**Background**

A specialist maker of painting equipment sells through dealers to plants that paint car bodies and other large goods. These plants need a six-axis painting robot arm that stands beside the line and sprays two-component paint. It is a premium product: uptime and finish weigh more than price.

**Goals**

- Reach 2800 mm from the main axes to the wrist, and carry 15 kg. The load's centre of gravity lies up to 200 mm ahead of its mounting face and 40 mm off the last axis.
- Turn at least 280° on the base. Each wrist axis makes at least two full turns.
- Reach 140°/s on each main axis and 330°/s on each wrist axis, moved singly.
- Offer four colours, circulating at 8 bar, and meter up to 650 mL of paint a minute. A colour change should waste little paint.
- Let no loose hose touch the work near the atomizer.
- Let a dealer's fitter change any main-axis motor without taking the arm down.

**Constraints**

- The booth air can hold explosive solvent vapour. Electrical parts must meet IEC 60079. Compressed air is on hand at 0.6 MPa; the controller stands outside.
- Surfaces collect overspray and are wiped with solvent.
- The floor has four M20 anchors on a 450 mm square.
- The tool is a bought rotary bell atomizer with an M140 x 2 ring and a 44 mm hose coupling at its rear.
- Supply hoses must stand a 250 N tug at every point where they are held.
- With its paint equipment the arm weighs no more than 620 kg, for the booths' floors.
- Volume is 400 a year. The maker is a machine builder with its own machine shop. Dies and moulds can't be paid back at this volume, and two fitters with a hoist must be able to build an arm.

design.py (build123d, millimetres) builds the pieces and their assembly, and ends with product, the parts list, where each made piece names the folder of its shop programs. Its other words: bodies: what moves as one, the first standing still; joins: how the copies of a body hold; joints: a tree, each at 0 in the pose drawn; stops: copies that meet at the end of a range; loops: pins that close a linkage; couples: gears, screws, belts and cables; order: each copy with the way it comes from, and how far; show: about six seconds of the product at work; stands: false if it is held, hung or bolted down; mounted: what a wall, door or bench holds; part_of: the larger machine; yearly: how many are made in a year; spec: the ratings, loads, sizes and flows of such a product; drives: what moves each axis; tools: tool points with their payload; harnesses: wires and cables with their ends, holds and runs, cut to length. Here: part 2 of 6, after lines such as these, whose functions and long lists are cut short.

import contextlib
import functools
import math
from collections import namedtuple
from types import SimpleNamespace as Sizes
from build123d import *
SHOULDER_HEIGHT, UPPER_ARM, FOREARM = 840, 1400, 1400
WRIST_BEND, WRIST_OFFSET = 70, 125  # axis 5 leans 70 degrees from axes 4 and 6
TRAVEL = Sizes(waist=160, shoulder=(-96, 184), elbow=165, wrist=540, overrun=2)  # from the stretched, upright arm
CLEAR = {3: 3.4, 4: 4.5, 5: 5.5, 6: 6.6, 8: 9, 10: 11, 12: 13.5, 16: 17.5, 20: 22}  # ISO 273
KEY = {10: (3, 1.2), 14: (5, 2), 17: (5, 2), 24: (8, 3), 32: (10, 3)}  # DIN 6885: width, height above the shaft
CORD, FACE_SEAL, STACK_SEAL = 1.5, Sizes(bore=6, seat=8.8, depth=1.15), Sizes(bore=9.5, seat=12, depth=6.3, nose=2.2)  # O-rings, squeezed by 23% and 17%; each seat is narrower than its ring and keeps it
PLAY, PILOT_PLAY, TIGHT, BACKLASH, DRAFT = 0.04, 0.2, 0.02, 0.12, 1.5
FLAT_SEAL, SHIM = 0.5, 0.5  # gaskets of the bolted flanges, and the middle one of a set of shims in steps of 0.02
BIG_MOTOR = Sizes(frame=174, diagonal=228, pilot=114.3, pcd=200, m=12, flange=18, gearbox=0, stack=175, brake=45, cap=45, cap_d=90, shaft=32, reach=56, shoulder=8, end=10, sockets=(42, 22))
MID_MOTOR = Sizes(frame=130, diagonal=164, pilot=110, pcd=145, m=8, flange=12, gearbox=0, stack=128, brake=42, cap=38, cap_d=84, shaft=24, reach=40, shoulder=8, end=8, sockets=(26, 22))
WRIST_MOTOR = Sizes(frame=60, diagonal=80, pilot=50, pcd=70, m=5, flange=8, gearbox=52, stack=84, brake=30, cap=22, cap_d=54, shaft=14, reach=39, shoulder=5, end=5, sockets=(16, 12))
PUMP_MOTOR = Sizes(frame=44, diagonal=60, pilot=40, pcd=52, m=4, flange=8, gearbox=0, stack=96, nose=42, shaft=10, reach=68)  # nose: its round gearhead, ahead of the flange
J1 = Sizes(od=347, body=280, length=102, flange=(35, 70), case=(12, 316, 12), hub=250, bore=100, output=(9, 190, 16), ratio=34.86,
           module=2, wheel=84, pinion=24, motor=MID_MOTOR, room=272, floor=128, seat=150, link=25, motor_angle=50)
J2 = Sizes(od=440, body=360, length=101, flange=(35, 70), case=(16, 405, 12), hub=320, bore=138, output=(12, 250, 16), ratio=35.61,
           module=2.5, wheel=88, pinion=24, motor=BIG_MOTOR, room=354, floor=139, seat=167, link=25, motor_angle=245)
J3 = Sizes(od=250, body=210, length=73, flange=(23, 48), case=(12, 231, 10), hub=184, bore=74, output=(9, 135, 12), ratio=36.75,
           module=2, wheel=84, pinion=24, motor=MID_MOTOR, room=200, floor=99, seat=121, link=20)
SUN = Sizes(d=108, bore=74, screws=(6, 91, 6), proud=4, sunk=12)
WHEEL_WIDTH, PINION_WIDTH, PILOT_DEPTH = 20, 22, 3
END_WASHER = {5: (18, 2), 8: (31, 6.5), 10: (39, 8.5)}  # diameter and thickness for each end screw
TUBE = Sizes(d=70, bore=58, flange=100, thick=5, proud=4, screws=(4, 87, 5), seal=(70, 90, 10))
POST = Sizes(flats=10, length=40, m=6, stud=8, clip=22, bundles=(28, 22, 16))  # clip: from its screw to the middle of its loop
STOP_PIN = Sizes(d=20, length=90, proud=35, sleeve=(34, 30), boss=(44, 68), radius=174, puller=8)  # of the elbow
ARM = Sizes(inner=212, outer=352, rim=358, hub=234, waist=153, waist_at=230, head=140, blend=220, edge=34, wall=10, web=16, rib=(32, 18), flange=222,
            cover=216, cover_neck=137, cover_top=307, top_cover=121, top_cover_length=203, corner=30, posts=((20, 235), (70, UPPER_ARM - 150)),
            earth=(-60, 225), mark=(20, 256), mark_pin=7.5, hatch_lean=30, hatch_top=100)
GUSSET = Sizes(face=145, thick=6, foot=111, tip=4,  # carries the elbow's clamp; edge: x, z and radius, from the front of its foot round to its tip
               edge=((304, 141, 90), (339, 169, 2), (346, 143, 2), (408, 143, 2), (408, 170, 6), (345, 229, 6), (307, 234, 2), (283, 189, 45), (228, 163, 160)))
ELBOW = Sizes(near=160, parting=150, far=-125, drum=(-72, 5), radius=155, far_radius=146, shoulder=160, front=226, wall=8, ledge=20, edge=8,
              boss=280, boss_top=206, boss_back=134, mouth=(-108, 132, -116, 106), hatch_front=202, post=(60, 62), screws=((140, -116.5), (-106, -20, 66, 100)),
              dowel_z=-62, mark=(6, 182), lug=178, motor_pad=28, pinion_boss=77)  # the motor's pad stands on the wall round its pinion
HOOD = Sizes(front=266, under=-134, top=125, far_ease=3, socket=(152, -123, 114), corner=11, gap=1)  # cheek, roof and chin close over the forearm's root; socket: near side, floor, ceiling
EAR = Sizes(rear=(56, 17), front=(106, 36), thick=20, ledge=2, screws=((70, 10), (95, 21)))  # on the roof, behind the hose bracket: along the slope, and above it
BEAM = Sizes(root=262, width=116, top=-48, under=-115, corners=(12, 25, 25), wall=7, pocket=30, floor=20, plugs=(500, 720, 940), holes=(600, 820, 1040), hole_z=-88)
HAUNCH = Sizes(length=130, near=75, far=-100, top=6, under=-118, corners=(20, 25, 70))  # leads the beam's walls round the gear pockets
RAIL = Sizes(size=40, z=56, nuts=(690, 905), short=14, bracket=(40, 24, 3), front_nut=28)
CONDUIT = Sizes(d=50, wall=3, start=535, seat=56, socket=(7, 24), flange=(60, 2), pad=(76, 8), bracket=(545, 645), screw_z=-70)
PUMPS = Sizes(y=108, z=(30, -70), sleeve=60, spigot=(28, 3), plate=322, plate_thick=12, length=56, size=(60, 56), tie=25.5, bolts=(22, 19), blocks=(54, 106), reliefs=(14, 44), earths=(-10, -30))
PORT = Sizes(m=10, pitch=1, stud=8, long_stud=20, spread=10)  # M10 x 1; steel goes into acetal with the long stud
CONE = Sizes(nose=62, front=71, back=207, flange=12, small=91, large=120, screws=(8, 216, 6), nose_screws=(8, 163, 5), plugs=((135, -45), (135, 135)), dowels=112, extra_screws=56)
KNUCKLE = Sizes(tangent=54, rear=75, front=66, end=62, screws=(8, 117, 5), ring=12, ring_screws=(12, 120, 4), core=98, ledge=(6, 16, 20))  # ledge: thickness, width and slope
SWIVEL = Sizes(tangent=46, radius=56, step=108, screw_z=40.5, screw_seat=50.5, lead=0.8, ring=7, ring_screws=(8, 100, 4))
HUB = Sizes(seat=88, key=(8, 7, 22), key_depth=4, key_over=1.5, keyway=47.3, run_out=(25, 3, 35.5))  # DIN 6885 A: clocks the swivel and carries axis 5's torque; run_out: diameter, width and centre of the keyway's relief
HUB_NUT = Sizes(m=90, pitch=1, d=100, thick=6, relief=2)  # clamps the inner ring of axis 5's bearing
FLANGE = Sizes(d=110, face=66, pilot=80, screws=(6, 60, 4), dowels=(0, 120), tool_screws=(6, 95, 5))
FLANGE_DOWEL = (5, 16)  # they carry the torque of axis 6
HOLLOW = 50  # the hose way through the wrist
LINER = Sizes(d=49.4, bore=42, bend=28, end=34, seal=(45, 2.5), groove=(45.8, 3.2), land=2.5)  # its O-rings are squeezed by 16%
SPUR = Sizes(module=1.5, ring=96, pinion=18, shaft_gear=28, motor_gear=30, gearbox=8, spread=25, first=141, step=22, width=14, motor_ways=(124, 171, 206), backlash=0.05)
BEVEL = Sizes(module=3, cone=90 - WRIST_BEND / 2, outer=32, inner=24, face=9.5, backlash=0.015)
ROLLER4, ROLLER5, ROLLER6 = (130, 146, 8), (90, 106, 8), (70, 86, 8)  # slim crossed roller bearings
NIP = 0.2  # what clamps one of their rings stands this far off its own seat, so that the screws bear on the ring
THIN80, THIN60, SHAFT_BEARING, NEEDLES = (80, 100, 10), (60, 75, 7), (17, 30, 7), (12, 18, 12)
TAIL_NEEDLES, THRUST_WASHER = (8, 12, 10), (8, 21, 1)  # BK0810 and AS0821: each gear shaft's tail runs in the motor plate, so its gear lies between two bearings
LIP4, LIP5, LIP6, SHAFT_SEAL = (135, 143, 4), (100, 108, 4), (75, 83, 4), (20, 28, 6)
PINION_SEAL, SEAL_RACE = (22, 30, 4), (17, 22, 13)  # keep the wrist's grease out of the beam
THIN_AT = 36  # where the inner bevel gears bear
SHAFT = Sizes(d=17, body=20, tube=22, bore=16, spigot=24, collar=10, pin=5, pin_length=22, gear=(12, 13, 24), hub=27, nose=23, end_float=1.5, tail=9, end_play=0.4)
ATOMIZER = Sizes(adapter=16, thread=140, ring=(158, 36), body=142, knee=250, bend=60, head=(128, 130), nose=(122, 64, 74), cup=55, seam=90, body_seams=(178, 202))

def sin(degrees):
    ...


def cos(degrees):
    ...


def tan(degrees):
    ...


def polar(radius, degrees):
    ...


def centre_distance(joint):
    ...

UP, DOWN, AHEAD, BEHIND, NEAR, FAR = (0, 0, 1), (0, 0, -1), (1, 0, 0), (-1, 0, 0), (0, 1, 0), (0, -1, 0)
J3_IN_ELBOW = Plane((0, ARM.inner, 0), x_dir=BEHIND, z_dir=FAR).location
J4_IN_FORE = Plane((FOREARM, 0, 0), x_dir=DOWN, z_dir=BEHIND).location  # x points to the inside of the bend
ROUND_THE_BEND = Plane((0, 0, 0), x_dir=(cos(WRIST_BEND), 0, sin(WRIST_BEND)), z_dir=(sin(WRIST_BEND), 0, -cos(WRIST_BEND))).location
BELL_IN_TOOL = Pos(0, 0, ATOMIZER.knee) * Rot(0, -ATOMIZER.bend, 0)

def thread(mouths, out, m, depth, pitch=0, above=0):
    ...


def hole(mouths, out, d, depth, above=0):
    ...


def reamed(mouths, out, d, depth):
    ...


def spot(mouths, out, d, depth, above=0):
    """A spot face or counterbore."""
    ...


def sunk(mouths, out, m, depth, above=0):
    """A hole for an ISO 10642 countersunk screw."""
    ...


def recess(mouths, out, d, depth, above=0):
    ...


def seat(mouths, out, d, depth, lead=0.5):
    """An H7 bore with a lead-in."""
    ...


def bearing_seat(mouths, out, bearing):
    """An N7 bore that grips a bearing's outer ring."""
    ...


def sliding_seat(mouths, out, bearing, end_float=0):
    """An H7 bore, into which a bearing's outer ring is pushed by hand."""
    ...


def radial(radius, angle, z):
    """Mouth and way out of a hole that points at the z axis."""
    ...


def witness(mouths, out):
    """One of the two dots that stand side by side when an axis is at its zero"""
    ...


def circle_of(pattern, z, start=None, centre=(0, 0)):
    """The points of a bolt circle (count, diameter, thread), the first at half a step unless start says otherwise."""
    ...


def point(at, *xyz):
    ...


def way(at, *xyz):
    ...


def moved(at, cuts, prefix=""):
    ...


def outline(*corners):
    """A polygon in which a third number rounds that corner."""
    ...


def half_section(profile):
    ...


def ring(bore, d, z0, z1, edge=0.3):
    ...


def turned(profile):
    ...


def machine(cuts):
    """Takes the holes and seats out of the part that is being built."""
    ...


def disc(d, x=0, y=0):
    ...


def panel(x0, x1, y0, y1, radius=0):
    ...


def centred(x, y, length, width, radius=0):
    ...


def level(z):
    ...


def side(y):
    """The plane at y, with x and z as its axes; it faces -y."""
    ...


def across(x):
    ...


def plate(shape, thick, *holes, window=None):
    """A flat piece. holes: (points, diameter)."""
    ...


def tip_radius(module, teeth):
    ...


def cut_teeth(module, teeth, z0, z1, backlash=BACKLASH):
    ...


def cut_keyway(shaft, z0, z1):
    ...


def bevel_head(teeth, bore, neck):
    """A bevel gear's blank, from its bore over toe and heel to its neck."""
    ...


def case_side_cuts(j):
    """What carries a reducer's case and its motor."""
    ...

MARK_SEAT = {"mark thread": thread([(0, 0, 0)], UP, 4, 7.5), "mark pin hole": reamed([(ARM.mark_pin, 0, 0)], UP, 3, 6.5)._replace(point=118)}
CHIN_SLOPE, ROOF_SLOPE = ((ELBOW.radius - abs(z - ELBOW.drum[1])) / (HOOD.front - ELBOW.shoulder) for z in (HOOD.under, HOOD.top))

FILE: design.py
def elbow_outline(radius, front, corner=0, ease=0):
    """ease: how much further out chin and roof stand, where they have less draft than the drum."""
    x, z = ELBOW.drum
    chin, roof = ([(ELBOW.shoulder + ease / slope, z + s * radius), (front, z + s * (radius + ease - (front - ELBOW.shoulder) * slope))] for s, slope in ((-1, CHIN_SLOPE), (1, ROOF_SLOPE)))
    with BuildSketch() as sketch:
        with BuildLine():
            Polyline((x, z - radius), *chin, *roof[::-1], (x, z + radius))
            ThreePointArc((x, z + radius), (x - radius, z), (x, z - radius))
        make_face()
        if corner:
            fillet(sketch.vertices().group_by(Axis.X)[-1], corner)
    return sketch.sketch


def socket_outline(inset=0, far=ELBOW.far - 30, far_corner=HOOD.corner):
    """The hood's socket, which is open to the far side"""
    near, low, high = (size - math.copysign(1, size) * inset for size in HOOD.socket)
    return outline((far, low, far_corner), (near, low, HOOD.corner - inset), (near, high, HOOD.corner - inset), (far, high, far_corner))


def root_outline(stock=0):
    return socket_outline(HOOD.gap - stock, ELBOW.far - stock, 3 + stock)


def ear_outline():
    (x0, rear), (x1, front) = EAR.rear, EAR.front
    return outline((x0, -6), (x1, -6), (x1, front, 8), (x0, rear, 8))


def elbow_hatch(inset=0):
    return elbow_outline(ELBOW.far_radius - inset, ELBOW.hatch_front - inset, 12)


HATCH_LINE = ELBOW.far_radius - 10
ELBOW_SCREWS = ([(ELBOW.drum[0] + polar(HATCH_LINE, a)[0], ELBOW.drum[1] + polar(HATCH_LINE, a)[1]) for a in range(90, 271, 45)]
                + [(x, ELBOW.drum[1] + s * z) for s in (-1, 1) for x, z in ((40, HATCH_LINE), (150, HATCH_LINE), (ELBOW.hatch_front - 10, 50))])
FOREARM_SCREWS = [(y, z) for y in ELBOW.screws[0] for z in ELBOW.screws[1]]
FOREARM_DOWELS = [(y, ELBOW.dowel_z) for y in ELBOW.screws[0]]
EAR_IN_ELBOW = Pos(ELBOW.shoulder, 0, ELBOW.drum[1] + ELBOW.radius) * Rot(0, math.degrees(math.atan(ROOF_SLOPE)), 0) * Pos(0, 0, EAR.ledge)
EAR_FACE = GUSSET.face - GUSSET.thick
ELBOW_FLOOR = ARM.inner - J3.seat - 3
ELBOW_FACE, BOSS_FOOT, MARK_PAD = ELBOW.front - FLAT_SEAL, ELBOW.near - 10, ELBOW.boss / 2 + 3.5
MARK_IN_ELBOW = (J3_IN_ELBOW * Rot(0, 0, ELBOW.mark[0]) * Pos(MARK_PAD - (ELBOW.mark[1] - BOSS_FOOT) * tan(DRAFT), 0, ARM.inner - ELBOW.mark[1]) * Rot(0, 90 + DRAFT, 0))
LUG_HALF = STOP_PIN.radius * sin(TRAVEL.elbow + TRAVEL.overrun) - STOP_PIN.sleeve[0] / 2 + (ARM.inner - STOP_PIN.proud - BOSS_FOOT) * tan(DRAFT)  # at its foot
ELBOW_CUTS = {
    **moved(J3_IN_ELBOW, {"case seat": recess([(0, 0, ARM.inner - ELBOW.boss_top)], DOWN, J3.od + 2, J3.flange[1] - ARM.inner + ELBOW.boss_top), **case_side_cuts(J3)}),
    "cover threads": thread([(x, ELBOW.far, z) for x, z in ELBOW_SCREWS], FAR, 6, 12),
    "post face": spot([(ELBOW.post[0], ELBOW_FLOOR, ELBOW.post[1])], FAR, 18, 2),
    "post thread": thread([(ELBOW.post[0], ELBOW_FLOOR + 2, ELBOW.post[1])], FAR, POST.m, POST.stud + 2),
    "forearm threads": thread([(ELBOW_FACE, *p) for p in FOREARM_SCREWS], AHEAD, 8, 18),
    "forearm dowel holes": reamed([(ELBOW_FACE, *p) for p in FOREARM_DOWELS], AHEAD, 6, 11),
}
EAR_CUTS = moved(EAR_IN_ELBOW, {"bracket threads": thread([(x, EAR_FACE, z) for x, z in EAR.screws], NEAR, 6, 12)})
ELBOW_MARK_CUTS = moved(MARK_IN_ELBOW, MARK_SEAT)


@functools.cache
def elbow_outside(stock=0):
    e = ELBOW
    with BuildPart() as housing:
        sections = [side(y) * elbow_outline(radius, HOOD.front + stock, ease=ease) for y, radius, ease in ((e.far, e.far_radius, HOOD.far_ease), (e.parting, e.radius, 0))]
        extrude(side(e.parting) * elbow_outline(e.radius, HOOD.front + stock + 1), e.parting - e.near, taper=DRAFT)
        fillet([edge for edge in housing.faces().sort_by(Axis.Y)[-1].edges() if edge.center().X < HOOD.front - 1], e.edge)
        split(bisect_by=across(HOOD.front + stock), keep=Keep.BOTTOM)
        loft(sections, ruled=True)
        lug = panel(120, e.lug, -LUG_HALF, LUG_HALF, 6)  # meets the upper arm's stop pin
        for shape in (disc(e.boss + 3), lug, Rot(0, 0, 180 + e.mark[0]) * panel(120, MARK_PAD, -16, 16, 3)):
            extrude(side(BOSS_FOOT) * shape, BOSS_FOOT - e.boss_top - stock, taper=DRAFT)
        extrude(EAR_IN_ELBOW * (side(e.parting) * ear_outline()), e.parting - EAR_FACE + EAR.thick, taper=DRAFT)
        if stock:
            extrude(sections[0], stock, taper=DRAFT)
    return housing.part


@functools.cache
def elbow_room():
    e = ELBOW
    with BuildPart() as room:
        loft([side(y) * elbow_outline(radius - e.wall, e.front - 26, 8) for y, radius in ((e.far + 18, e.far_radius), (e.near - e.wall, e.radius))], ruled=True)
        extrude(side(e.far + 30) * elbow_hatch(e.ledge), 40)
        extrude(across(e.front - 40) * panel(*e.mouth, 8), 50)
        for boss, depth in ((disc(J3.body + 18), 60), (centred(-centre_distance(J3), 0, J3.motor.frame, J3.motor.frame, 16), e.motor_pad),
                            (disc(e.pinion_boss, -centre_distance(J3)), e.near - ELBOW_FLOOR)):
            extrude(side(ELBOW_FLOOR) * boss, -depth, taper=-2, mode=Mode.SUBTRACT)
        extrude(side(e.boss_back) * disc(e.boss - 28), -20, taper=-20, mode=Mode.SUBTRACT)
    return room.part


def make_elbow_housing():
    with BuildPart() as housing:
        add(elbow_outside())
        add(elbow_room(), mode=Mode.SUBTRACT)
        extrude(across(ELBOW_FACE) * socket_outline(), HOOD.front - ELBOW_FACE, mode=Mode.SUBTRACT)
        extrude(EAR_IN_ELBOW * panel(0, GUSSET.foot, EAR_FACE, ELBOW.near), EAR.front[1], mode=Mode.SUBTRACT)
        machine(ELBOW_CUTS | EAR_CUTS | ELBOW_MARK_CUTS)
    return housing.part


# ---------------------------------------------------------------- forearm
SHAFT_RADIUS = SPUR.module * (SPUR.ring + SPUR.pinion) / 2
SHAFT_ANGLES = (SPUR.spread, 0, -SPUR.spread)  # of axes 4, 5 and 6
SHAFTS = [polar(SHAFT_RADIUS, a) for a in SHAFT_ANGLES]
TRANSFER = SPUR.module * (SPUR.shaft_gear + SPUR.motor_gear) / 2
WRIST_MOTORS = [(x + polar(TRANSFER, a)[0], y + polar(TRANSFER, a)[1]) for (x, y), a in zip(SHAFTS, SPUR.motor_ways)]
PUMP_AXES = [(-z, -PUMPS.y) for z in PUMPS.z]
REAR_FACE = FOREARM - ELBOW.front  # these, like the points above, are measured from the wrist
POCKET_FLOOR = REAR_FACE - BEAM.pocket
FLANGE_BACK = CONE.back + CONE.flange
FRONT_SEAT_FLOOR = CONE.back + SHAFT_BEARING[2] + SHAFT.end_float + PINION_SEAL[2]
BEAM_END = FOREARM - FLANGE_BACK
MOTOR_PLATE_SCREWS = [(100, 85), (102, -70), (-22, 90), (-22, 10), (-22, -60)]
MOTOR_PLATE_DOWELS = [(-22, 50), (102, -100)]
WRIST_SCREWS = [p[:2] for p in circle_of(CONE.screws, 0, 0)[1:]] + [polar(CONE.screws[1] / 2, s * CONE.extra_screws) for s in (-1, 1)]
WRIST_DOWELS = [polar(CONE.screws[1] / 2, s * CONE.dowels) for s in (-1, 1)]
COLLAR_FACE = CONE.back + THIN60[2] + 1
COLLAR_SEAT, PAD_BACK = COLLAR_FACE + CONDUIT.flange[1], FLANGE_BACK + CONDUIT.pad[1]
PUMP_TIES = [(PUMPS.y, z + s * PUMPS.tie) for z in PUMPS.z for s in (-1, 1)]
CONDUIT_SCREWS = [(x, CONDUIT.screw_z) for x in (CONDUIT.bracket[0] + 28, CONDUIT.bracket[1] - 10)]
STAY_SCREWS = [(464, -80), (486, -80)]
FOREARM_CUTS = {
    **moved(J4_IN_FORE, {
        "shaft gear pockets": recess([(*p, REAR_FACE) for p in SHAFTS], UP, 2 * tip_radius(SPUR.module, SPUR.shaft_gear) + 3, BEAM.pocket),
        "motor gear pockets": recess([(*p, REAR_FACE) for p in WRIST_MOTORS], UP, 2 * tip_radius(SPUR.module, SPUR.motor_gear) + 3, BEAM.pocket + 1),
        "end screw pockets": recess([(*p, POCKET_FLOOR - 1) for p in WRIST_MOTORS], UP, END_WASHER[5][0] + 3, END_WASHER[5][1] + WRIST_MOTOR.end),
        "rear bearing seats": bearing_seat([(*p, POCKET_FLOOR) for p in SHAFTS], UP, SHAFT_BEARING),
        "seal seats": seat([(*p, POCKET_FLOOR - SHAFT_BEARING[2]) for p in SHAFTS], UP, SHAFT_SEAL[1], SHAFT_SEAL[2] + 1, 0),
        "rear shaft ways": hole([(*p, POCKET_FLOOR - SHAFT_BEARING[2] - SHAFT_SEAL[2] - 1) for p in SHAFTS], UP, 24, 9),
        "gearhead seals": seat([(*p, REAR_FACE) for p in PUMP_AXES], UP, PUMP_MOTOR.pilot + 2 * FACE_SEAL.depth, CORD + 0.5, 0.3),
        "gearhead seats": seat([(*p, REAR_FACE - CORD - 0.5) for p in PUMP_AXES], UP, PUMP_MOTOR.pilot, BEAM.root - ELBOW.front + 2, 0),
        "motor plate threads": thread([(*p, REAR_FACE) for p in MOTOR_PLATE_SCREWS], UP, 6, 13),
        "motor plate dowel holes": reamed([(*p, REAR_FACE) for p in MOTOR_PLATE_DOWELS], UP, 6, 11),
        "front bearing seats": sliding_seat([(*p, CONE.back) for p in SHAFTS], DOWN, SHAFT_BEARING, SHAFT.end_float + PINION_SEAL[2]),
        "front shaft ways": hole([(*p, FRONT_SEAT_FLOOR) for p in SHAFTS], DOWN, 24, 9),
        "ring bearing seat": sliding_seat([(0, 0, CONE.back)], DOWN, THIN60, 0.5),
        "collar recess": recess([(0, 0, COLLAR_FACE - 0.5)], DOWN, CONDUIT.flange[0] + 6, CONDUIT.flange[1] + 0.5),
        "collar seat": seat([(0, 0, COLLAR_SEAT)], DOWN, CONDUIT.seat, PAD_BACK - COLLAR_SEAT + 1, 0),
        "wrist screw holes": hole([(*p, CONE.back) for p in WRIST_SCREWS], DOWN, CLEAR[6], CONE.flange + 1),
        "wrist dowel holes": reamed([(*p, CONE.back) for p in WRIST_DOWELS], DOWN, 6, CONE.flange + 1),
    }),
    "housing screw holes": hole([(ELBOW.front, *p) for p in FOREARM_SCREWS], BEHIND, CLEAR[8], BEAM.root - ELBOW.front + 1),
    "housing dowel holes": reamed([(ELBOW.front, *p) for p in FOREARM_DOWELS], BEHIND, 6, 11),
    "pump threads": thread([(ELBOW.front, *p) for p in PUMP_TIES], BEHIND, 5, BEAM.root - ELBOW.front + 2),
    "rear rail hole": hole([(BEAM.root - 12, 0, RAIL.z)], BEHIND, CLEAR[8], 13),
    "front rail hole": sunk([(FOREARM - CONE.back, 0, RAIL.z)], AHEAD, 6, CONE.flange + 1),
    **{name: thread([(x, BEAM.width / 2, z) for x, z in points], NEAR, 6, 10) for name, points in
       (("accessory threads", [(x, BEAM.hole_z) for x in BEAM.holes]), ("conduit bracket threads", CONDUIT_SCREWS), ("stay threads", STAY_SCREWS))},
    "core plug seats": reamed([(x, -BEAM.width / 2, -76) for x in BEAM.plugs], FAR, 25, BEAM.wall + 1),
}


def cone_radius(z):
    return CONE.small + (CONE.large - CONE.small) * (z - CONE.nose) / (FLANGE_BACK - CONE.nose)


def crowned(near, far, top, under, corners, inset):
    """A section of the beam, drafted to both sides from the parting."""
    near, far, top, under = near - inset, far + inset, top - inset, under + inset
    small, large, far_corner = (max(r - inset, 4) for r in corners)
    return outline((near, top - near * tan(DRAFT), small), (0, top), (far, top + far * tan(DRAFT), small),
                   (far, under - far * tan(DRAFT), far_corner), (0, under), (near, under + near * tan(DRAFT), large))


def beam_section(inset=0):
    return crowned(BEAM.width / 2, -BEAM.width / 2, BEAM.top, BEAM.under, BEAM.corners, inset)


def add_haunch(inset=0):
    h = HAUNCH
    loft([across(BEAM.root) * crowned(h.near, h.far, h.top, h.under, h.corners, 1.3 * inset), across(BEAM.root + h.length) * beam_section(inset)], ruled=True)


@functools.cache
def forearm_outside(stock=0):
    with BuildPart() as forearm:
        extrude(across(BEAM.root) * root_outline(stock), ELBOW.front - stock - BEAM.root)
        extrude(across(BEAM.root) * crowned(HAUNCH.near, HAUNCH.far, HAUNCH.top, HAUNCH.under, HAUNCH.corners, 0), -20)
        add_haunch()
        extrude(across(BEAM.root + HAUNCH.length) * beam_section(), BEAM_END - BEAM.root - HAUNCH.length + 5)
        loft([across(BEAM_END - 60) * beam_section(2), across(BEAM_END + 1) * outline((66, -43, 12), (0, -42), (-66, -43, 12), (-62, -114, 36), (0, -117), (62, -114, 36))], ruled=True)
        add(J4_IN_FORE * turned([(0, CONE.back - stock), (cone_radius(CONE.back - stock), CONE.back - stock), (CONE.large, FLANGE_BACK, 1.5), (0, FLANGE_BACK)]))
        pad = CONDUIT.pad[0] / 2
        extrude(across(BEAM_END) * outline((pad, BEAM.top), (pad, pad, pad - 1), (-pad, pad, pad - 1), (-pad, BEAM.top)), -CONDUIT.pad[1])
        if stock:  # where the pump sleeves stand
            extrude(across(BEAM.root) * panel(PUMPS.y - 30, HOOD.socket[0], PUMPS.z[1] - 32, PUMPS.z[0] + 32), stock)
        extrude(across(BEAM.root - 12) * panel(-100, 76, 34, 102, 12), -40, taper=-3, mode=Mode.SUBTRACT)
    return forearm.part


@functools.cache
def forearm_room():
    start = BEAM.root + HAUNCH.length
    with BuildPart() as room:
        add_haunch(BEAM.wall)
        split(bisect_by=across(ELBOW.front + BEAM.pocket + BEAM.floor))
        extrude(across(start) * beam_section(BEAM.wall), BEAM_END - BEAM.wall - start)
    return room.part


def make_forearm():
    with BuildPart() as forearm:
        add(forearm_outside())
        add(forearm_room(), mode=Mode.SUBTRACT)
        machine(FOREARM_CUTS)
    return forearm.part


# ---------------------------------------------------------------- wrist castings
CONE_PLUGS = [Rot(0, 0, a) * Pos(cone_radius(z), 0, z) * Rot(0, 100, 0) for z, a in CONE.plugs]  # the second, on the far side
CONE_FACE, CONE_NOSE_FACE = CONE.back - FLAT_SEAL, CONE.front + NIP
CONE_CUTS = {
    "pinion pockets": recess([(*p, CONE_FACE) for p in SHAFTS], UP, 33, CONE_FACE - SPUR.first),
    "tip bearing seats": reamed([(*p, SPUR.first) for p in SHAFTS], UP, NEEDLES[1] - TIGHT, NEEDLES[2] + 1),  # 18 N7
    "forearm threads": thread([(*p, CONE_FACE) for p in WRIST_SCREWS], UP, 6, 15),
    "dowel holes": reamed([(*p, CONE_FACE) for p in WRIST_DOWELS], UP, 6, 11),
    "bearing seat": sliding_seat([(0, 0, CONE_NOSE_FACE)], DOWN, ROLLER4, -NIP),
    "bearing shoulder": recess([(0, 0, CONE.front + ROLLER4[2])], DOWN, ROLLER4[1] - 5, 11),
    "nose threads": thread(circle_of(CONE.nose_screws, CONE_NOSE_FACE), DOWN, 5, 12.5),
}
CONE_PLUG_CUTS = {name: thread([point(at, 0, 0, 0)], way(at, *UP), 12, 18, 1.5, above=1) for name, at in zip(("grease inlet", "grease outlet"), CONE_PLUGS)}


def cone_outside(stock=0):
    front, back = CONE_NOSE_FACE - stock, CONE_FACE + stock
    return turned([(0, front), (cone_radius(front), front), (cone_radius(back), back), (0, back)])


@functools.cache
def cone_room():
    floor = CONE.front + 17
    with BuildPart() as room:
        revolve(Plane.XZ * outline((0, floor), (86, floor, 6), (98, 160), (100, CONE.back + 10), (0, CONE.back + 10)), Axis.Z)
        with BuildSketch(level(floor - 1)):
            add(outline((0, 0), polar(160, -38), polar(160, 38)))
            Circle(71, mode=Mode.SUBTRACT)
        extrude(amount=SPUR.first + 3 - floor, mode=Mode.SUBTRACT)
    return room.part


def make_wrist_housing():
    with BuildPart() as housing:
        add(cone_outside())
        add(cone_room(), mode=Mode.SUBTRACT)
        machine(CONE_CUTS | CONE_PLUG_CUTS)
    return housing.part


def round_the_bend(tangent, radii):
    """Circles along the arc that leads from one wrist axis into the next."""
    centre = Axis((tangent / tan(WRIST_BEND / 2), 0, tangent), FAR)
    return [(level(tangent) * disc(2 * r)).rotate(centre, WRIST_BEND * k / (len(radii) - 1)) for k, r in enumerate(radii)]


HUB_FRONT, HUB_PILOT = CONE.front + 3, 125
KNUCKLE_FACE, KNUCKLE_END_FACE, KNUCKLE_PILOT = HUB_FRONT - NIP, KNUCKLE.end - NIP, HUB_PILOT - PLAY
KNUCKLE_CUTS = {
    "gear way": recess([(0, 0, KNUCKLE_FACE)], UP, 103, 26),
    "hub threads": thread(circle_of(KNUCKLE.screws, KNUCKLE_FACE), UP, 5, 14),
}
KNUCKLE_DOT = {"zero dot": witness(*radial(KNUCKLE.rear, 90, KNUCKLE.tangent + 3))}
KNUCKLE_END_CUTS = moved(ROUND_THE_BEND, {
    "bearing seat": sliding_seat([(0, 0, KNUCKLE_END_FACE)], UP, ROLLER5, -NIP),
    "bearing shoulder": recess([(0, 0, KNUCKLE.end - ROLLER5[2])], UP, ROLLER5[1] - 4, 8),
    "ring threads": thread(circle_of(KNUCKLE.ring_screws, KNUCKLE_END_FACE), UP, 4, 11.5),
})


def knuckle_ledge():
    """It backs the shoulder against which the outer ring of axis 5's bearing is clamped"""
    (thick, width, slope), bore, floor = KNUCKLE.ledge, KNUCKLE.core / 2, KNUCKLE.end - ROLLER5[2]
    return turned([(bore, KNUCKLE.end), (bore, floor - thick), (bore + width, floor - thick - width * tan(slope)), (bore + width, KNUCKLE.end)])


@functools.cache
def knuckle_outside(stock=0):
    k = KNUCKLE
    spigot = ([(k.rear, KNUCKLE_FACE + stock)] if stock else
              [(k.rear, CONE.nose - 2), (LIP4[0] / 2, CONE.nose - 2), (LIP4[0] / 2, CONE.front), (KNUCKLE_PILOT / 2, CONE.front), (KNUCKLE_PILOT / 2, KNUCKLE_FACE)])
    with BuildPart() as knuckle:
        loft(round_the_bend(k.tangent, [k.rear + (k.front - k.rear) * share for share in (0, 0.16, 0.5, 0.84, 1)]))
        revolve(half_section([(0, k.tangent), (k.rear, k.tangent), *spigot, (0, KNUCKLE_FACE + stock)]), Axis.Z)
        extrude(ROUND_THE_BEND * Pos(0, 0, k.tangent) * disc(2 * k.front), KNUCKLE_END_FACE - k.tangent + stock)
    return knuckle.part

@functools.cache
def knuckle_room():
    with BuildPart() as room:
        loft(round_the_bend(KNUCKLE.tangent, (49, 59, 61, 60, 58, 56, 49)))
        for end in (Pos(), ROUND_THE_BEND):
            extrude(end * Pos(0, 0, KNUCKLE.tangent) * disc(KNUCKLE.core), 50)
        add(ROUND_THE_BEND * knuckle_ledge(), mode=Mode.SUBTRACT)
    return room.part


def make_knuckle():
    with BuildPart() as knuckle:
        add(knuckle_outside())
        add(knuckle_room(), mode=Mode.SUBTRACT)
        machine(KNUCKLE_CUTS | KNUCKLE_END_CUTS | KNUCKLE_DOT)
    return knuckle.part


SWIVEL_NOSE, SWIVEL_END_FACE = WRIST_OFFSET - KNUCKLE.end - HUB_NUT.thick - 0.5, SWIVEL.tangent - NIP
SWIVEL_SHOULDER = WRIST_OFFSET - KNUCKLE.end - KNUCKLE.ring - 1
SWIVEL_SCREW_ANGLES = (90, 270)
SWIVEL_CUTS = {"hub seat": seat([(0, 0, SWIVEL_NOSE)], UP, HUB.seat, SWIVEL_NOSE - THIN_AT)}
SWIVEL_END_CUTS = moved(ROUND_THE_BEND, {
    "bearing seat": sliding_seat([(0, 0, SWIVEL_END_FACE)], UP, ROLLER6, -NIP),
    "bearing shoulder": recess([(0, 0, SWIVEL.tangent - ROLLER6[2])], UP, ROLLER6[1] - 5, 18),
    "ring threads": thread(circle_of(SWIVEL.ring_screws, SWIVEL_END_FACE), UP, 4, 10),
})
SWIVEL_CUTS["gear way"] = recess([(0, 0, THIN_AT)], UP, HUB.seat - 3, 16)  # passes over the hose liner
SWIVEL_BEND = SWIVEL.tangent / tan(WRIST_BEND / 2)
SWIVEL_SCREW_CUTS = {
    **{f"counterbore at {a}": spot(*radial(SWIVEL.radius, a, SWIVEL.screw_z), 9, SWIVEL.radius - SWIVEL.screw_seat, above=1) for a in SWIVEL_SCREW_ANGLES},
    **{f"hub screw at {a}": hole(*radial(SWIVEL.screw_seat, a, SWIVEL.screw_z), CLEAR[5], 8) for a in SWIVEL_SCREW_ANGLES},
}
SWIVEL_SIDE_CUTS = {
    "grease outlet": thread([(SWIVEL_BEND * (1 - cos(WRIST_BEND / 2)), SWIVEL.radius, SWIVEL.tangent - SWIVEL_BEND * sin(WRIST_BEND / 2))], NEAR, PORT.m, 20, PORT.pitch),
    "zero dot": witness(*radial(SWIVEL.radius, 45, SWIVEL.tangent - 2)),
}


def swivel_bend(radius):
    centre = Axis((SWIVEL_BEND, 0, SWIVEL.tangent), FAR)
    revolve(level(SWIVEL.tangent) * (Rot(0, 0, 180) * disc(2 * radius)), centre, WRIST_BEND)


@functools.cache
def swivel_outside(stock=0):
    s = SWIVEL
    nose = ([(s.radius, s.tangent), (s.radius, SWIVEL_NOSE + stock)] if stock else
            [(s.step / 2, s.tangent), (s.step / 2, SWIVEL_SHOULDER), (LIP5[0] / 2, SWIVEL_SHOULDER), (LIP5[0] / 2, SWIVEL_NOSE, SWIVEL.lead)])
    with BuildPart() as swivel:
        swivel_bend(s.radius)
        revolve(half_section([(0, s.tangent), *nose, (0, SWIVEL_NOSE + stock)]), Axis.Z)
        if stock:
            extrude(ROUND_THE_BEND * Pos(0, 0, s.tangent) * disc(2 * s.radius), stock)
    return swivel.part


@functools.cache
def swivel_room():
    with BuildPart() as room:
        swivel_bend(38)
        for end in (Pos(), ROUND_THE_BEND):
            extrude(end * Pos(0, 0, SWIVEL.tangent) * disc(76), 50)
    return room.part


def make_swivel():
    with BuildPart() as swivel:
        add(swivel_outside())
        add(swivel_room(), mode=Mode.SUBTRACT)
        extrude(ROUND_THE_BEND * Pos(0, 0, SWIVEL_END_FACE) * disc(2 * SWIVEL.radius + 2), 1, mode=Mode.SUBTRACT)
        machine(SWIVEL_CUTS | SWIVEL_END_CUTS | SWIVEL_SCREW_CUTS | SWIVEL_SIDE_CUTS)
        extrude(level(THIN_AT) * panel(0, HUB.keyway, -HUB.key[0] / 2, HUB.key[0] / 2), SWIVEL_NOSE - THIN_AT, mode=Mode.SUBTRACT)
        extrude(level(THIN_AT) * disc(HUB.run_out[0], HUB.run_out[2]), -HUB.run_out[1], mode=Mode.SUBTRACT)
    return swivel.part


# ---------------------------------------------------------------- atomizer: bought with its turbine, valves, cascade, hose plate and balanced cup
ADAPTER_FACE = FLANGE.face + ATOMIZER.adapter
NOSE_TIP = ATOMIZER.head[1] + ATOMIZER.nose[2]
HOSE_PLATE = Sizes(d=44, back=58, socket=(32, 6))  # one multiple coupling takes all the lines
ATOMIZER_DOWEL = (-FLANGE.tool_screws[1] / 2, 0, ADAPTER_FACE)
SPINDLE = Sizes(d=16, start=ATOMIZER.head[1] - 40, end=NOSE_TIP - 22, thread=12, taper=(18, 20, 10))  # the 1:5 taper centres the cup
TAPER = [(SPINDLE.taper[0] / 2, -SPINDLE.thread), (SPINDLE.taper[1] / 2, -SPINDLE.thread - SPINDLE.taper[2])]
SPLASH = Sizes(thick=5, chamber=2)  # throws the paint from the spindle's feed tube out onto the cup
CUP = [(SPINDLE.d / 2, 1 - SPINDLE.thread), *TAPER, (13, TAPER[1][1], 0.5), (13, 0), (ATOMIZER.cup / 2, 21), (ATOMIZER.cup / 2, 24), (ATOMIZER.cup / 2 - 0.6, 24), (SPINDLE.d / 2, SPLASH.thick)]
SPLASH_PLATE = [(0, 0), (SPINDLE.d / 2, 0, 0.6), (SPINDLE.d / 2, SPLASH.thick, 0.6), (0, SPLASH.thick)]  # M16 x 1, jammed against the spindle
SPLASH_CUTS = {"chamber": spot([(0, 0, 0)], DOWN, 12, SPLASH.chamber), "paint holes": hole(circle_of((10, 10), SPLASH.chamber), DOWN, 1.5, SPLASH.thick - 1)}


def make_atomizer_ring():
    d, length = ATOMIZER.ring
    start = FLANGE.face + 2
    return turned([(ATOMIZER.thread / 2, start), (d / 2, start, 3), (d / 2, start + length, 3), (ATOMIZER.thread / 2 - 5, start + length),
                   (ATOMIZER.thread / 2 - 5, ADAPTER_FACE + 8), (ATOMIZER.thread / 2, ADAPTER_FACE + 8)])


def make_atomizer_body():
    a, collar, waist = ATOMIZER, ATOMIZER.thread / 2 - 1.5, FLANGE.face + 2 + ATOMIZER.ring[1] + 0.5
    mitre = Plane((0, 0, a.knee), z_dir=(-sin(a.bend / 2), 0, cos(a.bend / 2)))
    with BuildPart() as head:
        add(BELL_IN_TOOL * turned([(0, -60), (a.body / 2 - 1, -60), (a.body / 2 - 1, 55), (a.head[0] / 2, a.head[1], 3), (0, a.head[1])]))
        add(BELL_IN_TOOL * turned(ring(a.head[0] + 3, a.body, a.seam, a.seam + 1.5)), mode=Mode.SUBTRACT)  # where the head's nut begins
        split(bisect_by=mitre, keep=Keep.TOP)
    with BuildPart() as body:
        revolve(half_section([(0, ADAPTER_FACE), (collar, ADAPTER_FACE), (collar, ADAPTER_FACE + 8), (collar - 4, ADAPTER_FACE + 8), (collar - 4, waist),
                              (a.body / 2, waist), (a.body / 2, a.knee + 60), (0, a.knee + 60)]), Axis.Z)
        add([turned(ring(a.body - 3, a.body + 2, z, z + 1.5)) for z in a.body_seams], mode=Mode.SUBTRACT)  # between the sleeves of its shroud
        split(bisect_by=mitre, keep=Keep.BOTTOM)
        add(head.part)
        add(BELL_IN_TOOL * turned([(0, SPINDLE.start), (24, SPINDLE.start), (24, SPINDLE.start + 10), (SPINDLE.d / 2 + 3, SPINDLE.start + 10),
                                   (SPINDLE.d / 2 + 3, a.head[1]), (0, a.head[1])]), mode=Mode.SUBTRACT)
        r = HOSE_PLATE.d / 2 - PLAY
        revolve(half_section([(0, HOSE_PLATE.back), (r, HOSE_PLATE.back, 1), (r, ADAPTER_FACE), (0, ADAPTER_FACE)]), Axis.Z)
        extrude(level(HOSE_PLATE.back) * disc(HOSE_PLATE.socket[0]), -HOSE_PLATE.socket[1])
        machine({"dowel hole": reamed([ATOMIZER_DOWEL], DOWN, 6 + PLAY, 11)})
    return body.part


def make_atomizer_nose():
    large, small, _ = ATOMIZER.nose
    start = ATOMIZER.head[1]
    with BuildPart() as nose:
        with BuildSketch(Plane.XZ):
            with BuildLine():
                RadiusArc((small / 2, NOSE_TIP), (large / 2, start), 130)
                Polyline((large / 2, start), (15, start), (15, SPINDLE.end - 4), (ATOMIZER.cup / 2 + 2, NOSE_TIP - 4), (ATOMIZER.cup / 2 + 2, NOSE_TIP), (small / 2, NOSE_TIP))
            make_face()
        revolve(axis=Axis.Z)
        machine({"shaping air jets": hole(circle_of((18, small - 2.5), NOSE_TIP), UP, 1, 3)})
        machine({f"spanner hole at {a}": hole(*radial(large / 2, a, start + 8), 4, 4) for a in range(30, 360, 60)})
    return nose.part


def make_turbine_rotor():
    s, taper = SPINDLE, [(r, SPINDLE.end + z) for r, z in TAPER[::-1]]
    return turned([(2.5, s.start + PLAY), (23.5, s.start + PLAY), (23.5, s.start + 10 - PLAY), (s.d / 2 + 3 - PLAY / 2, s.start + 10 - PLAY),
                   (s.d / 2 + 3 - PLAY / 2, taper[0][1] - 2), *taper, (s.d / 2, taper[1][1]), (s.d / 2, s.end), (2.5, s.end)])


def make_bell_cup():
    return turned(CUP)


def make_splash_plate():
    return machined(SPLASH_PLATE, SPLASH_CUTS)


# ---------------------------------------------------------------- gears and cable tubes of the main joints
WHEEL_SEAT, WHEEL_WEB = 2, 13
WHEEL_CUTS = {"screw holes": hole(circle_of(SUN.screws, WHEEL_WEB), UP, CLEAR[6], WHEEL_WEB - 1)}


def wheel_profile(j):
    tip = tip_radius(j.module, j.wheel)
    return [(SUN.bore / 2, WHEEL_SEAT), (SUN.d / 2, WHEEL_SEAT), (SUN.d / 2, 0, 0.5), (tip, 0, 0.8), (tip, WHEEL_WIDTH, 0.8),
            (SUN.d / 2, WHEEL_WIDTH, 0.5), (SUN.d / 2, WHEEL_WEB), (SUN.bore / 2, WHEEL_WEB, 0.5)]


def pinion_length(j):
    """Its hub reaches the shoulder of the motor's shaft."""
    return j.seat - j.motor.shoulder - j.length - WHEEL_SEAT


def pinion_floor(j):
    """Where the end washer bears, 0.5 beyond the shaft's end."""
    return j.seat - j.motor.reach - j.length - WHEEL_SEAT - 0.5


def pinion_profile(j):
    bore, tip, hub, length = j.motor.shaft / 2, tip_radius(j.module, j.pinion), j.module * (j.pinion - 4) / 2, pinion_length(j)
    mouth, floor = END_WASHER[j.motor.end][0] / 2 + 0.5, pinion_floor(j)
    return [(bore, floor), (mouth, floor), (mouth, 0, 0.3), (tip, 0, 0.8), (tip, PINION_WIDTH, 0.8), (hub, PINION_WIDTH), (hub, length, 0.5), (bore, length, 0.5)]


def end_washer_profile(m):
    d, thick = END_WASHER[m]
    return [(0, 0), (d / 2, 0, 0.5), (d / 2, thick, 0.5), (0, thick)]


def end_washer_cuts(m):
    return {"screw hole": sunk([(0, 0, END_WASHER[m][1])], UP, m, END_WASHER[m][1] + 1)}


def tube_profile(j):
    bore, outer, under, end = TUBE.bore / 2, (TUBE.d - PLAY) / 2, -j.link - TUBE.thick, j.seat + TUBE.proud
    return [(bore, under, 2), (TUBE.flange / 2, under, 0.5), (TUBE.flange / 2, -j.link, 0.5), (outer, -j.link), (outer, end, 1), (bore, end, 2)]


def tube_cuts(j):
    return {"screw holes": hole(circle_of(TUBE.screws, -j.link - TUBE.thick), DOWN, CLEAR[5], TUBE.thick + 1)}


def machined(profile, cuts):
    with BuildPart() as piece:
        revolve(half_section(profile), Axis.Z)
        machine(cuts)
    return piece.part


def centre_wheel(j):
    with BuildPart() as wheel:
        revolve(half_section(wheel_profile(j)), Axis.Z)
        cut_teeth(j.module, j.wheel, 0, WHEEL_WIDTH)
        machine(WHEEL_CUTS)
    return wheel.part


def motor_pinion(j):
    with BuildPart() as pinion:
        revolve(half_section(pinion_profile(j)), Axis.Z)
        cut_teeth(j.module, j.pinion, 0, PINION_WIDTH)
        cut_keyway(j.motor.shaft, 0, pinion_length(j))
    return pinion.part


def make_centre_wheel():
    return centre_wheel(J1)


def make_shoulder_wheel():
    return centre_wheel(J2)


def make_motor_pinion():
    return motor_pinion(J1)


def make_shoulder_pinion():
    return motor_pinion(J2)


def make_pinion_washer():
    return machined(end_washer_profile(MID_MOTOR.end), end_washer_cuts(MID_MOTOR.end))


def make_shoulder_pinion_washer():
    return machined(end_washer_profile(BIG_MOTOR.end), end_washer_cuts(BIG_MOTOR.end))


def make_waist_cable_tube():
    return machined(tube_profile(J1), tube_cuts(J1))


def make_shoulder_cable_tube():
    return machined(tube_profile(J2), tube_cuts(J2))


def make_elbow_cable_tube():
    return machined(tube_profile(J3), tube_cuts(J3))


# ---------------------------------------------------------------- the three shafts in the forearm
MOTOR_PLATE = 10
MOTOR_PLATE_OUTLINE = ((114, 104, 8), (-30, 104, 8), (-30, -76, 10), (-56, -76, 8), (-56, -130, 8), (114, -130, 8))
MOTOR_PLATE_CUTS = {
    "wrist motor pilots": seat([(*p, MOTOR_PLATE) for p in WRIST_MOTORS], UP, WRIST_MOTOR.pilot, MOTOR_PLATE + 0.5),
    "gearhead ways": recess([(*p, MOTOR_PLATE) for p in PUMP_AXES], UP, PUMP_MOTOR.pilot + PILOT_PLAY, MOTOR_PLATE + 0.5),
    "dowel holes": reamed([(*p, MOTOR_PLATE) for p in MOTOR_PLATE_DOWELS], UP, 6, MOTOR_PLATE + 1),
    "tail bearing seats": reamed([(*p, MOTOR_PLATE) for p in SHAFTS], UP, TAIL_NEEDLES[1] - 1.5 * TIGHT, MOTOR_PLATE + 1),  # 12 R7
    "wrist motor threads": thread([q for p in WRIST_MOTORS for q in circle_of((4, WRIST_MOTOR.pcd), MOTOR_PLATE, centre=p)], UP, WRIST_MOTOR.m, MOTOR_PLATE + 2),
    "pump motor threads": thread([q for p in PUMP_AXES for q in circle_of((4, PUMP_MOTOR.pcd), MOTOR_PLATE, centre=p)], UP, PUMP_MOTOR.m, MOTOR_PLATE + 2),
    "screw holes": hole([(*p, MOTOR_PLATE) for p in MOTOR_PLATE_SCREWS], UP, CLEAR[6], MOTOR_PLATE + 1),
}
TUBE_FRONT, REAR_COLLAR = CONE.back + SHAFT_BEARING[2] + SEAL_RACE[2], POCKET_FLOOR - SHAFT_BEARING[2]
TUBE_LENGTH = REAR_COLLAR - SHAFT.collar - TUBE_FRONT
GEAR_LENGTH = SHAFT.gear[0] + SHAFT.gear[1]
KEY_LENGTH, KEY_DEPTH, CLIP = 20, 3, Sizes(groove=16.2, width=1.1, thick=1, d=21)  # DIN 471 for 17
CLIP_AT = SHAFT_BEARING[2] + GEAR_LENGTH
TAIL_AT = REAR_FACE - REAR_COLLAR - THRUST_WASHER[2] - SHAFT.end_play
KEYWAY = (SHAFT_BEARING[2] + 2, SHAFT_BEARING[2] + 3 + KEY_LENGTH)
SPIGOT, JOURNAL = (SHAFT.bore - 0.1) / 2, (SHAFT.d + TIGHT / 2) / 2  # radii; the journal is k5
RINGS = [(z, z + SPUR.width) for z in (SPUR.first + 4 + k * SPUR.step for k in range(3))]  # where the teeth of axes 4, 5 and 6 lie
PINIONS = [(z0 - 1, z1 + 1) for z0, z1 in RINGS]
GEAR_SHAFT = [(0, -SHAFT.collar - SHAFT.spigot), (SPIGOT, -SHAFT.collar - SHAFT.spigot, 1), (SPIGOT, -SHAFT.collar), (SHAFT.body / 2, -SHAFT.collar, 0.3), (SHAFT.body / 2, 0, 0.5),
              (SHAFT.d / 2, 0), (SHAFT.d / 2, CLIP_AT), (CLIP.groove / 2, CLIP_AT), (CLIP.groove / 2, CLIP_AT + CLIP.width), (SHAFT.d / 2, CLIP_AT + CLIP.width),
              (SHAFT.d / 2, TAIL_AT, 0.5), (TAIL_NEEDLES[0] / 2, TAIL_AT), (TAIL_NEEDLES[0] / 2, TAIL_AT + SHAFT.tail, 0.8), (0, TAIL_AT + SHAFT.tail)]
GEAR_SHAFT_CUTS = {"cross pin": hole([(SHAFT.bore / 2, 0, -SHAFT.collar - SHAFT.spigot / 2)], AHEAD, SHAFT.pin, SHAFT.bore + 1)}
PINION_SHAFT_CUTS = {"cross pin": hole([(SHAFT.bore / 2, 0, TUBE_FRONT + SHAFT.spigot / 2)], AHEAD, SHAFT.pin, SHAFT.bore + 1)}
DRIVE_TUBE_CUTS = {"cross pins": hole([(SHAFT.tube / 2, 0, z) for z in (SHAFT.spigot / 2, TUBE_LENGTH - SHAFT.spigot / 2)], AHEAD, SHAFT.pin, SHAFT.tube + 1)}
GEAR_SPACER = ring(WRIST_MOTOR.shaft + 0.2, 20, 0, MOTOR_PLATE + BEAM.pocket - GEAR_LENGTH - WRIST_MOTOR.shoulder)  # from the gearbox's shoulder to its gear
COUPLING_GRIP = 16  # on the pump's shaft; the other end stands 1 short of the motor
COUPLING_LENGTH = COUPLING_GRIP + PUMP_MOTOR.reach - PUMP_MOTOR.nose - 1
COUPLING = [(0, 0), (10, 0, 0.3), (10, COUPLING_LENGTH, 0.3), (0, COUPLING_LENGTH)]
COUPLING_CUTS = {"bore": hole([(0, 0, COUPLING_LENGTH)], UP, PUMP_MOTOR.shaft + 0.2, COUPLING_LENGTH + 3)}  # it floats on both keys


def pinion_shaft_profile(k):
    (z0, z1), tip, body, nose, start = PINIONS[k], tip_radius(SPUR.module, SPUR.pinion), SHAFT.body / 2, NEEDLES[0] / 2, SPUR.first - NEEDLES[2]
    return [(0, start), (nose, start, 1), (nose, SPUR.first + 1.5), (body, SPUR.first + 1.5, 0.3), (body, z0, 0.6), (tip, z0, 0.6), (tip, z1, 0.6), (body, z1, 0.6), (body, CONE.back, 0.3),
            (JOURNAL, CONE.back), (JOURNAL, TUBE_FRONT), (SPIGOT, TUBE_FRONT), (SPIGOT, TUBE_FRONT + SHAFT.spigot, 1), (0, TUBE_FRONT + SHAFT.spigot)]


def transfer_profile(teeth, bore, hub):
    tip, nose = tip_radius(SPUR.module, teeth), SHAFT.nose / 2
    return [(bore / 2, 0, 0.3), (nose, 0), (nose, 0.5), (tip, 0.5, 0.6), (tip, SHAFT.gear[0], 0.6), (hub / 2, SHAFT.gear[0]), (hub / 2, GEAR_LENGTH, hub / 2 - nose), (bore / 2, GEAR_LENGTH, 0.3)]


SHAFT_GEAR = transfer_profile(SPUR.shaft_gear, SHAFT.d, SHAFT.hub)
MOTOR_GEAR = transfer_profile(SPUR.motor_gear, WRIST_MOTOR.shaft, SHAFT.gear[2])


def pinion_shaft(k):
    with BuildPart() as shaft:
        revolve(half_section(pinion_shaft_profile(k)), Axis.Z)
        cut_teeth(SPUR.module, SPUR.pinion, *PINIONS[k], SPUR.backlash)
        machine(PINION_SHAFT_CUTS)
    return shaft.part


def make_roll_pinion_shaft():
    return pinion_shaft(0)


def make_swivel_pinion_shaft():
    return pinion_shaft(1)


def make_twist_pinion_shaft():
    return pinion_shaft(2)


def cut_key_seat(shaft, middle):
    with BuildSketch(across(shaft / 2 - KEY_DEPTH)) as slot:
        with Locations((0, middle)):
            SlotOverall(KEYWAY[1] - KEYWAY[0], KEY[shaft][0], rotation=90)
    extrude(slot.sketch, KEY_DEPTH + 1, mode=Mode.SUBTRACT)


def make_gear_shaft():
    with BuildPart() as shaft:
        revolve(half_section(GEAR_SHAFT), Axis.Z)
        cut_key_seat(SHAFT.d, sum(KEYWAY) / 2)
        machine(GEAR_SHAFT_CUTS)
    return shaft.part


def make_drive_tube():
    with BuildPart() as tube:
        add(plate(disc(SHAFT.tube), TUBE_LENGTH, window=disc(SHAFT.bore)))
        machine(DRIVE_TUBE_CUTS)
    return tube.part


def keyed_gear(profile, teeth, bore, length):
    with BuildPart() as gear:
        revolve(half_section(profile), Axis.Z)
        cut_teeth(SPUR.module, teeth, 0, length, SPUR.backlash)
        cut_keyway(bore, 0, length)
    return gear.part


def make_shaft_gear():
    return keyed_gear(SHAFT_GEAR, SPUR.shaft_gear, SHAFT.d, GEAR_LENGTH)


def make_motor_gear():
    return keyed_gear(MOTOR_GEAR, SPUR.motor_gear, WRIST_MOTOR.shaft, GEAR_LENGTH)


def make_gear_spacer():
    return turned(GEAR_SPACER)


def make_pump_coupling():
    with BuildPart() as coupling:
        revolve(half_section(COUPLING), Axis.Z)
        machine(COUPLING_CUTS)
        cut_keyway(PUMP_MOTOR.shaft, 0, COUPLING_LENGTH)
    return coupling.part


def make_motor_plate():
    with BuildPart() as piece:
        extrude(outline(*MOTOR_PLATE_OUTLINE), MOTOR_PLATE)
        machine(MOTOR_PLATE_CUTS)
    return piece.part


# ---------------------------------------------------------------- inside the wrist
RING_TIP = tip_radius(SPUR.module, SPUR.ring)
HUB_FLANGE = HUB_FRONT + 12
OUTER_END, INNER_END, BETWEEN_RINGS = RINGS[1][0], RINGS[2][0] + 4, RINGS[2][0] - 4
OUTER_PINS, INNER_PINS, PIN = (6, 75), (4, 55), Sizes(d=3, length=12, hole=6.5)
R60, R70, R80, R90, R130 = ((bearing[0] + TIGHT / 2) / 2 for bearing in (THIN60, ROLLER6, THIN80, ROLLER5, ROLLER4))  # journals, k5
R75, R100 = ((bearing[1] + PLAY / 2) / 2 for bearing in (THIN60, THIN80))  # seats, H7: only the inner rings are tight, so that none is pressed through its balls
FLOATING60, GRIPPING75 = (THIN60[0] - TIGHT / 2) / 2, (THIN60[1] - TIGHT) / 2  # h5 and N7: the bearing between the ring gears is tight on its outer ring instead
ON60, ON70, ON80 = (r + PLAY / 2 for r in (FLOATING60, R70, R80))  # what slides onto the journals


def relief(bearing, z0, z1, second=None):
    """The stretch between two journals, over which the first bearing slides freely."""
    journal, waist = (bearing[0] + TIGHT / 2) / 2, bearing[0] / 2 - 0.25
    return [(journal, z0), (waist, z0), (waist, z1), (second or journal, z1)]


ROLL_HUB = [(R100, HUB_FRONT, 0.3), (HUB_PILOT / 2, HUB_FRONT), (HUB_PILOT / 2, CONE.front + NIP, 0.4), (R130, CONE.front + NIP, 0.3),
            (R130, CONE.front + ROLLER4[2]), (LIP4[0] / 2, CONE.front + ROLLER4[2]), (LIP4[0] / 2, HUB_FLANGE),
            (R100 + 3, HUB_FLANGE), (R100 + 3, RINGS[0][0]), (RING_TIP, RINGS[0][0], 0.6), (RING_TIP, RINGS[0][1], 0.6), (R100, RINGS[0][1], 0.3),
            (R100, RINGS[0][1] - THIN80[2]), (R100 - 2.5, RINGS[0][1] - THIN80[2]), (R100 - 2.5, HUB_FRONT + THIN80[2]), (R100, HUB_FRONT + THIN80[2])]
ROLL_HUB_CUTS = {"screw holes": hole(circle_of(KNUCKLE.screws, HUB_FRONT), DOWN, CLEAR[5], 13), "driver holes": hole(circle_of(KNUCKLE.screws, RINGS[0][1]), UP, 10, SPUR.width + 1)}
OUTER_TUBE = [*bevel_head(BEVEL.outer, 2 * R75, 86), (43, HUB_FRONT - SHIM), (R80, HUB_FRONT - SHIM), *relief(THIN80, HUB_FRONT + THIN80[2] + 1, RINGS[0][1] - THIN80[2] - 1),
              (R80, OUTER_END, 0.3), (35, OUTER_END), (35, THIN_AT + THIN60[2]), (R75, THIN_AT + THIN60[2])]
INNER_TUBE = [*bevel_head(BEVEL.inner, HOLLOW, 65), (32.5, THIN_AT), (R60, THIN_AT), *relief(THIN60, THIN_AT + THIN60[2] + 1, BETWEEN_RINGS - THIN60[2] - 1, FLOATING60),
              (FLOATING60, INNER_END, 0.3), (HOLLOW / 2, INNER_END)]
MIDDLE_END = WRIST_OFFSET / 2 - 0.2  # leaves room for thinner shims
MIDDLE_BEVEL = [*bevel_head(BEVEL.inner, HOLLOW, 65), (32.5, THIN_AT - SHIM), (R60, THIN_AT - SHIM), (R60, MIDDLE_END, 0.3), (HOLLOW / 2, MIDDLE_END, 0.3)]
BEVEL_SLEEVE = ring(LINER.bore, HOLLOW - PLAY / 2, LINER.end + 1, WRIST_OFFSET - LINER.end - 1, 0.5)  # makes one stiff shaft of the two middle bevels
SHIMS = {"outer": (THIN80[0] + 0.3, 86), "middle": (THIN60[0] + 0.3, 65)}
SWIVEL_RING_GEAR = [(ON80, RINGS[0][1], 0.3), (43.5, RINGS[0][1], 0.3), (43.5, RINGS[1][0]), (RING_TIP, RINGS[1][0], 0.6), (RING_TIP, RINGS[1][1], 0.6), (43.5, RINGS[1][1]),
                    (43.5, BETWEEN_RINGS, 0.3), (GRIPPING75, BETWEEN_RINGS, 0.3), (GRIPPING75, BETWEEN_RINGS - THIN60[2]), (35, BETWEEN_RINGS - THIN60[2]), (35, OUTER_END), (ON80, OUTER_END)]
TWIST_RING_GEAR = [(ON60, BETWEEN_RINGS, 0.3), (32.5, BETWEEN_RINGS), (32.5, RINGS[2][0]), (RING_TIP, RINGS[2][0], 0.6), (RING_TIP, RINGS[2][1], 0.6), (32.5, RINGS[2][1]),
                    (32.5, CONE.back), (R60, CONE.back), (R60, CONE.back + THIN60[2], 0.5), (HOLLOW / 2, CONE.back + THIN60[2], 1), (HOLLOW / 2, INNER_END), (ON60, INNER_END)]
HUB_END, PAIR = WRIST_OFFSET - THIN_AT, THIN_AT + 2 * THIN60[2]
HUB_SEAT, HUB_THREAD = (HUB.seat - PLAY) / 2, (KNUCKLE.end + HUB_NUT.relief - NIP, KNUCKLE.end + HUB_NUT.thick)
SWIVEL_HUB = [*bevel_head(BEVEL.outer, 2 * R75, 95), (47.5, KNUCKLE.end - ROLLER5[2]), (R90, KNUCKLE.end - ROLLER5[2]), (R90, KNUCKLE.end - NIP),
              (HUB.seat / 2, KNUCKLE.end - NIP), (HUB.seat / 2, HUB_THREAD[0]), (HUB_NUT.m / 2, HUB_THREAD[0]), (HUB_NUT.m / 2, HUB_THREAD[1], 0.6), (HUB_SEAT, HUB_THREAD[1]),
              (HUB_SEAT, HUB_END, 0.5), (R75, HUB_END, 0.3), (R75, WRIST_OFFSET - PAIR), (35, WRIST_OFFSET - PAIR), (35, PAIR), (R75, PAIR)]
SWIVEL_HUB_CUTS = {f"thread at {a}": thread(*radial(HUB.seat / 2, a, WRIST_OFFSET - SWIVEL.screw_z), 5, 9) for a in SWIVEL_SCREW_ANGLES}
HUB_KEYWAY = (HUB_END + HUB.key_over - HUB.key[2], HUB_END + HUB.key_over)  # its round ends hold the key both ways
SWIVEL_NUT = [(HUB_NUT.m / 2, KNUCKLE.end), (47.5, KNUCKLE.end), (47.5, KNUCKLE.end + 0.5), (HUB_NUT.d / 2, KNUCKLE.end + 0.5, 0.3), (HUB_NUT.d / 2, HUB_THREAD[1], 0.3), (HUB_NUT.m / 2, HUB_THREAD[1])]
SWIVEL_NUT_CUTS = {f"spanner hole at {a}": hole(*radial(HUB_NUT.d / 2, a, HUB_THREAD[1] - 2.75), 3, 2.5)._replace(point=118) for a in range(45, 360, 90)}
FLANGE_SEAT, ROLLER6_AT = SWIVEL.tangent + 4, SWIVEL.tangent - ROLLER6[2]
FLANGE_BEVEL = [*bevel_head(BEVEL.inner, HOLLOW, 73), (36.5, ROLLER6_AT), (R70, ROLLER6_AT), (R70, FLANGE_SEAT - NIP, 0.5), (HOLLOW / 2, FLANGE_SEAT - NIP, 0.5)]
FLANGE_DOWELS = [polar(FLANGE.screws[1] / 2, a) for a in FLANGE.dowels]
FLANGE_BEVEL_CUTS = {"flange threads": thread(circle_of(FLANGE.screws, FLANGE_SEAT - NIP), UP, 4, 9),
                     "dowel holes": reamed([(*p, FLANGE_SEAT - NIP) for p in FLANGE_DOWELS], UP, FLANGE_DOWEL[0], FLANGE_DOWEL[1] / 2 + 0.5)}
TOOL_FLANGE = [(ON70, SWIVEL.tangent, 0.3), (LIP6[0] / 2, SWIVEL.tangent, 0.5), (LIP6[0] / 2, FLANGE.face - 12), (FLANGE.d / 2, FLANGE.face - 12, 0.5), (FLANGE.d / 2, FLANGE.face, 0.5),
               (FLANGE.pilot / 2, FLANGE.face, 0.5), (FLANGE.pilot / 2, FLANGE.face - PILOT_DEPTH), (HOLLOW / 2, FLANGE.face - PILOT_DEPTH), (HOLLOW / 2, FLANGE_SEAT), (ON70, FLANGE_SEAT)]
TOOL_DOWEL = (FLANGE.tool_screws[1] / 2, 0, FLANGE.face)
TOOL_FLANGE_CUTS = {
    "counterbores": spot(circle_of(FLANGE.screws, FLANGE.face - PILOT_DEPTH), UP, 7.5, 4.5),
    "screw holes": hole(circle_of(FLANGE.screws, FLANGE.face - PILOT_DEPTH - 4.5), UP, CLEAR[4], 9),
    "tool threads": thread(circle_of(FLANGE.tool_screws, FLANGE.face), UP, 5, 14),
    "dowel hole": reamed([TOOL_DOWEL], UP, 6, 13),
    "drive dowel holes": reamed([(*p, FLANGE.face - PILOT_DEPTH) for p in FLANGE_DOWELS], UP, FLANGE_DOWEL[0], FLANGE.face - PILOT_DEPTH - FLANGE_SEAT + 1),
}
TOOL_FLANGE_DOT = {"zero dot": witness(*radial(FLANGE.d / 2, 180, FLANGE.face - 9))}
ADAPTER_BACK = FLANGE.face - PILOT_DEPTH + 0.5
ADAPTER = [(0, ADAPTER_BACK), ((FLANGE.pilot - PLAY) / 2, ADAPTER_BACK, 0.5), ((FLANGE.pilot - PLAY) / 2, FLANGE.face), (ATOMIZER.thread / 2, FLANGE.face, 1.3),
           (ATOMIZER.thread / 2, ADAPTER_FACE, 1.3), (0, ADAPTER_FACE)]  # M140 x 2 for the atomizer's ring
ADAPTER_CUTS = {
    "counterbores": spot(circle_of(FLANGE.tool_screws, ADAPTER_FACE), UP, 10, 5.5),
    "screw holes": hole(circle_of(FLANGE.tool_screws, ADAPTER_FACE - 5.5), UP, CLEAR[5], 11.5),
    "hose plate seat": seat([(0, 0, ADAPTER_FACE)], UP, HOSE_PLATE.d, ADAPTER_FACE - ADAPTER_BACK + 0.5, 1),
    "atomizer dowel hole": reamed([ATOMIZER_DOWEL], UP, 6, 10.5),
    "dowel hole": reamed([TOOL_DOWEL], DOWN, 6, 10.5),
}
NOSE_RING = [(LIP4[1] / 2, CONE.nose, 0.3), (cone_radius(CONE.nose), CONE.nose, 2), (cone_radius(CONE.front), CONE.front), (70.5, CONE.front), (70.5, CONE.front - 1),
             (68.5, CONE.front - 1), (68.5, CONE.nose + LIP4[2]), (LIP4[1] / 2, CONE.nose + LIP4[2])]
NOSE_RING_CUTS = {"screw holes": sunk(circle_of(CONE.nose_screws, CONE.nose), DOWN, 5, 10), "zero dot": witness(*radial(cone_radius(CONE.nose + 5), 90, CONE.nose + 5))}
SWIVEL_RING_TOP, FLANGE_RING_TOP = KNUCKLE.end + KNUCKLE.ring, SWIVEL.tangent + SWIVEL.ring
RING_WAIST = [(KNUCKLE.front, KNUCKLE.end + 4), (KNUCKLE.front - 1.5, KNUCKLE.end + 4), (KNUCKLE.front - 1.5, KNUCKLE.end + 6), (KNUCKLE.front, KNUCKLE.end + 6)]
SWIVEL_RING = [(51, KNUCKLE.end), (KNUCKLE.front, KNUCKLE.end, 1.5), *RING_WAIST, (KNUCKLE.front, SWIVEL_RING_TOP, 1), (LIP5[1] / 2, SWIVEL_RING_TOP, 0.3),
               (LIP5[1] / 2, SWIVEL_RING_TOP - LIP5[2]), (51, SWIVEL_RING_TOP - LIP5[2])]
SWIVEL_RING_CUTS = {"screw holes": hole(circle_of(KNUCKLE.ring_screws, SWIVEL_RING_TOP), UP, CLEAR[4], KNUCKLE.ring + 0.5),
                    "zero dot": witness(*radial(KNUCKLE.front, -45, SWIVEL_RING_TOP - 3.5))}
FLANGE_RING = [(40, SWIVEL.tangent), (SWIVEL.radius, SWIVEL.tangent, 0.3), (SWIVEL.radius, FLANGE_RING_TOP, 0.3), (LIP6[1] / 2, FLANGE_RING_TOP, 0.3),
               (LIP6[1] / 2, FLANGE_RING_TOP - LIP6[2]), (40, FLANGE_RING_TOP - LIP6[2])]
FLANGE_RING_CUTS = {"screw holes": sunk(circle_of(SWIVEL.ring_screws, FLANGE_RING_TOP), UP, 4, SWIVEL.ring + 0.5),
                    "zero dot": witness(*radial(SWIVEL.radius, 180, FLANGE_RING_TOP - 3))}


def seal_groove(z0):
    """The groove for a liner's O-ring, from z0 upward."""
    (d, width), r = LINER.groove, LINER.d / 2
    return [(r, z0), (d / 2, z0), (d / 2, z0 + width), (r, z0 + width)]
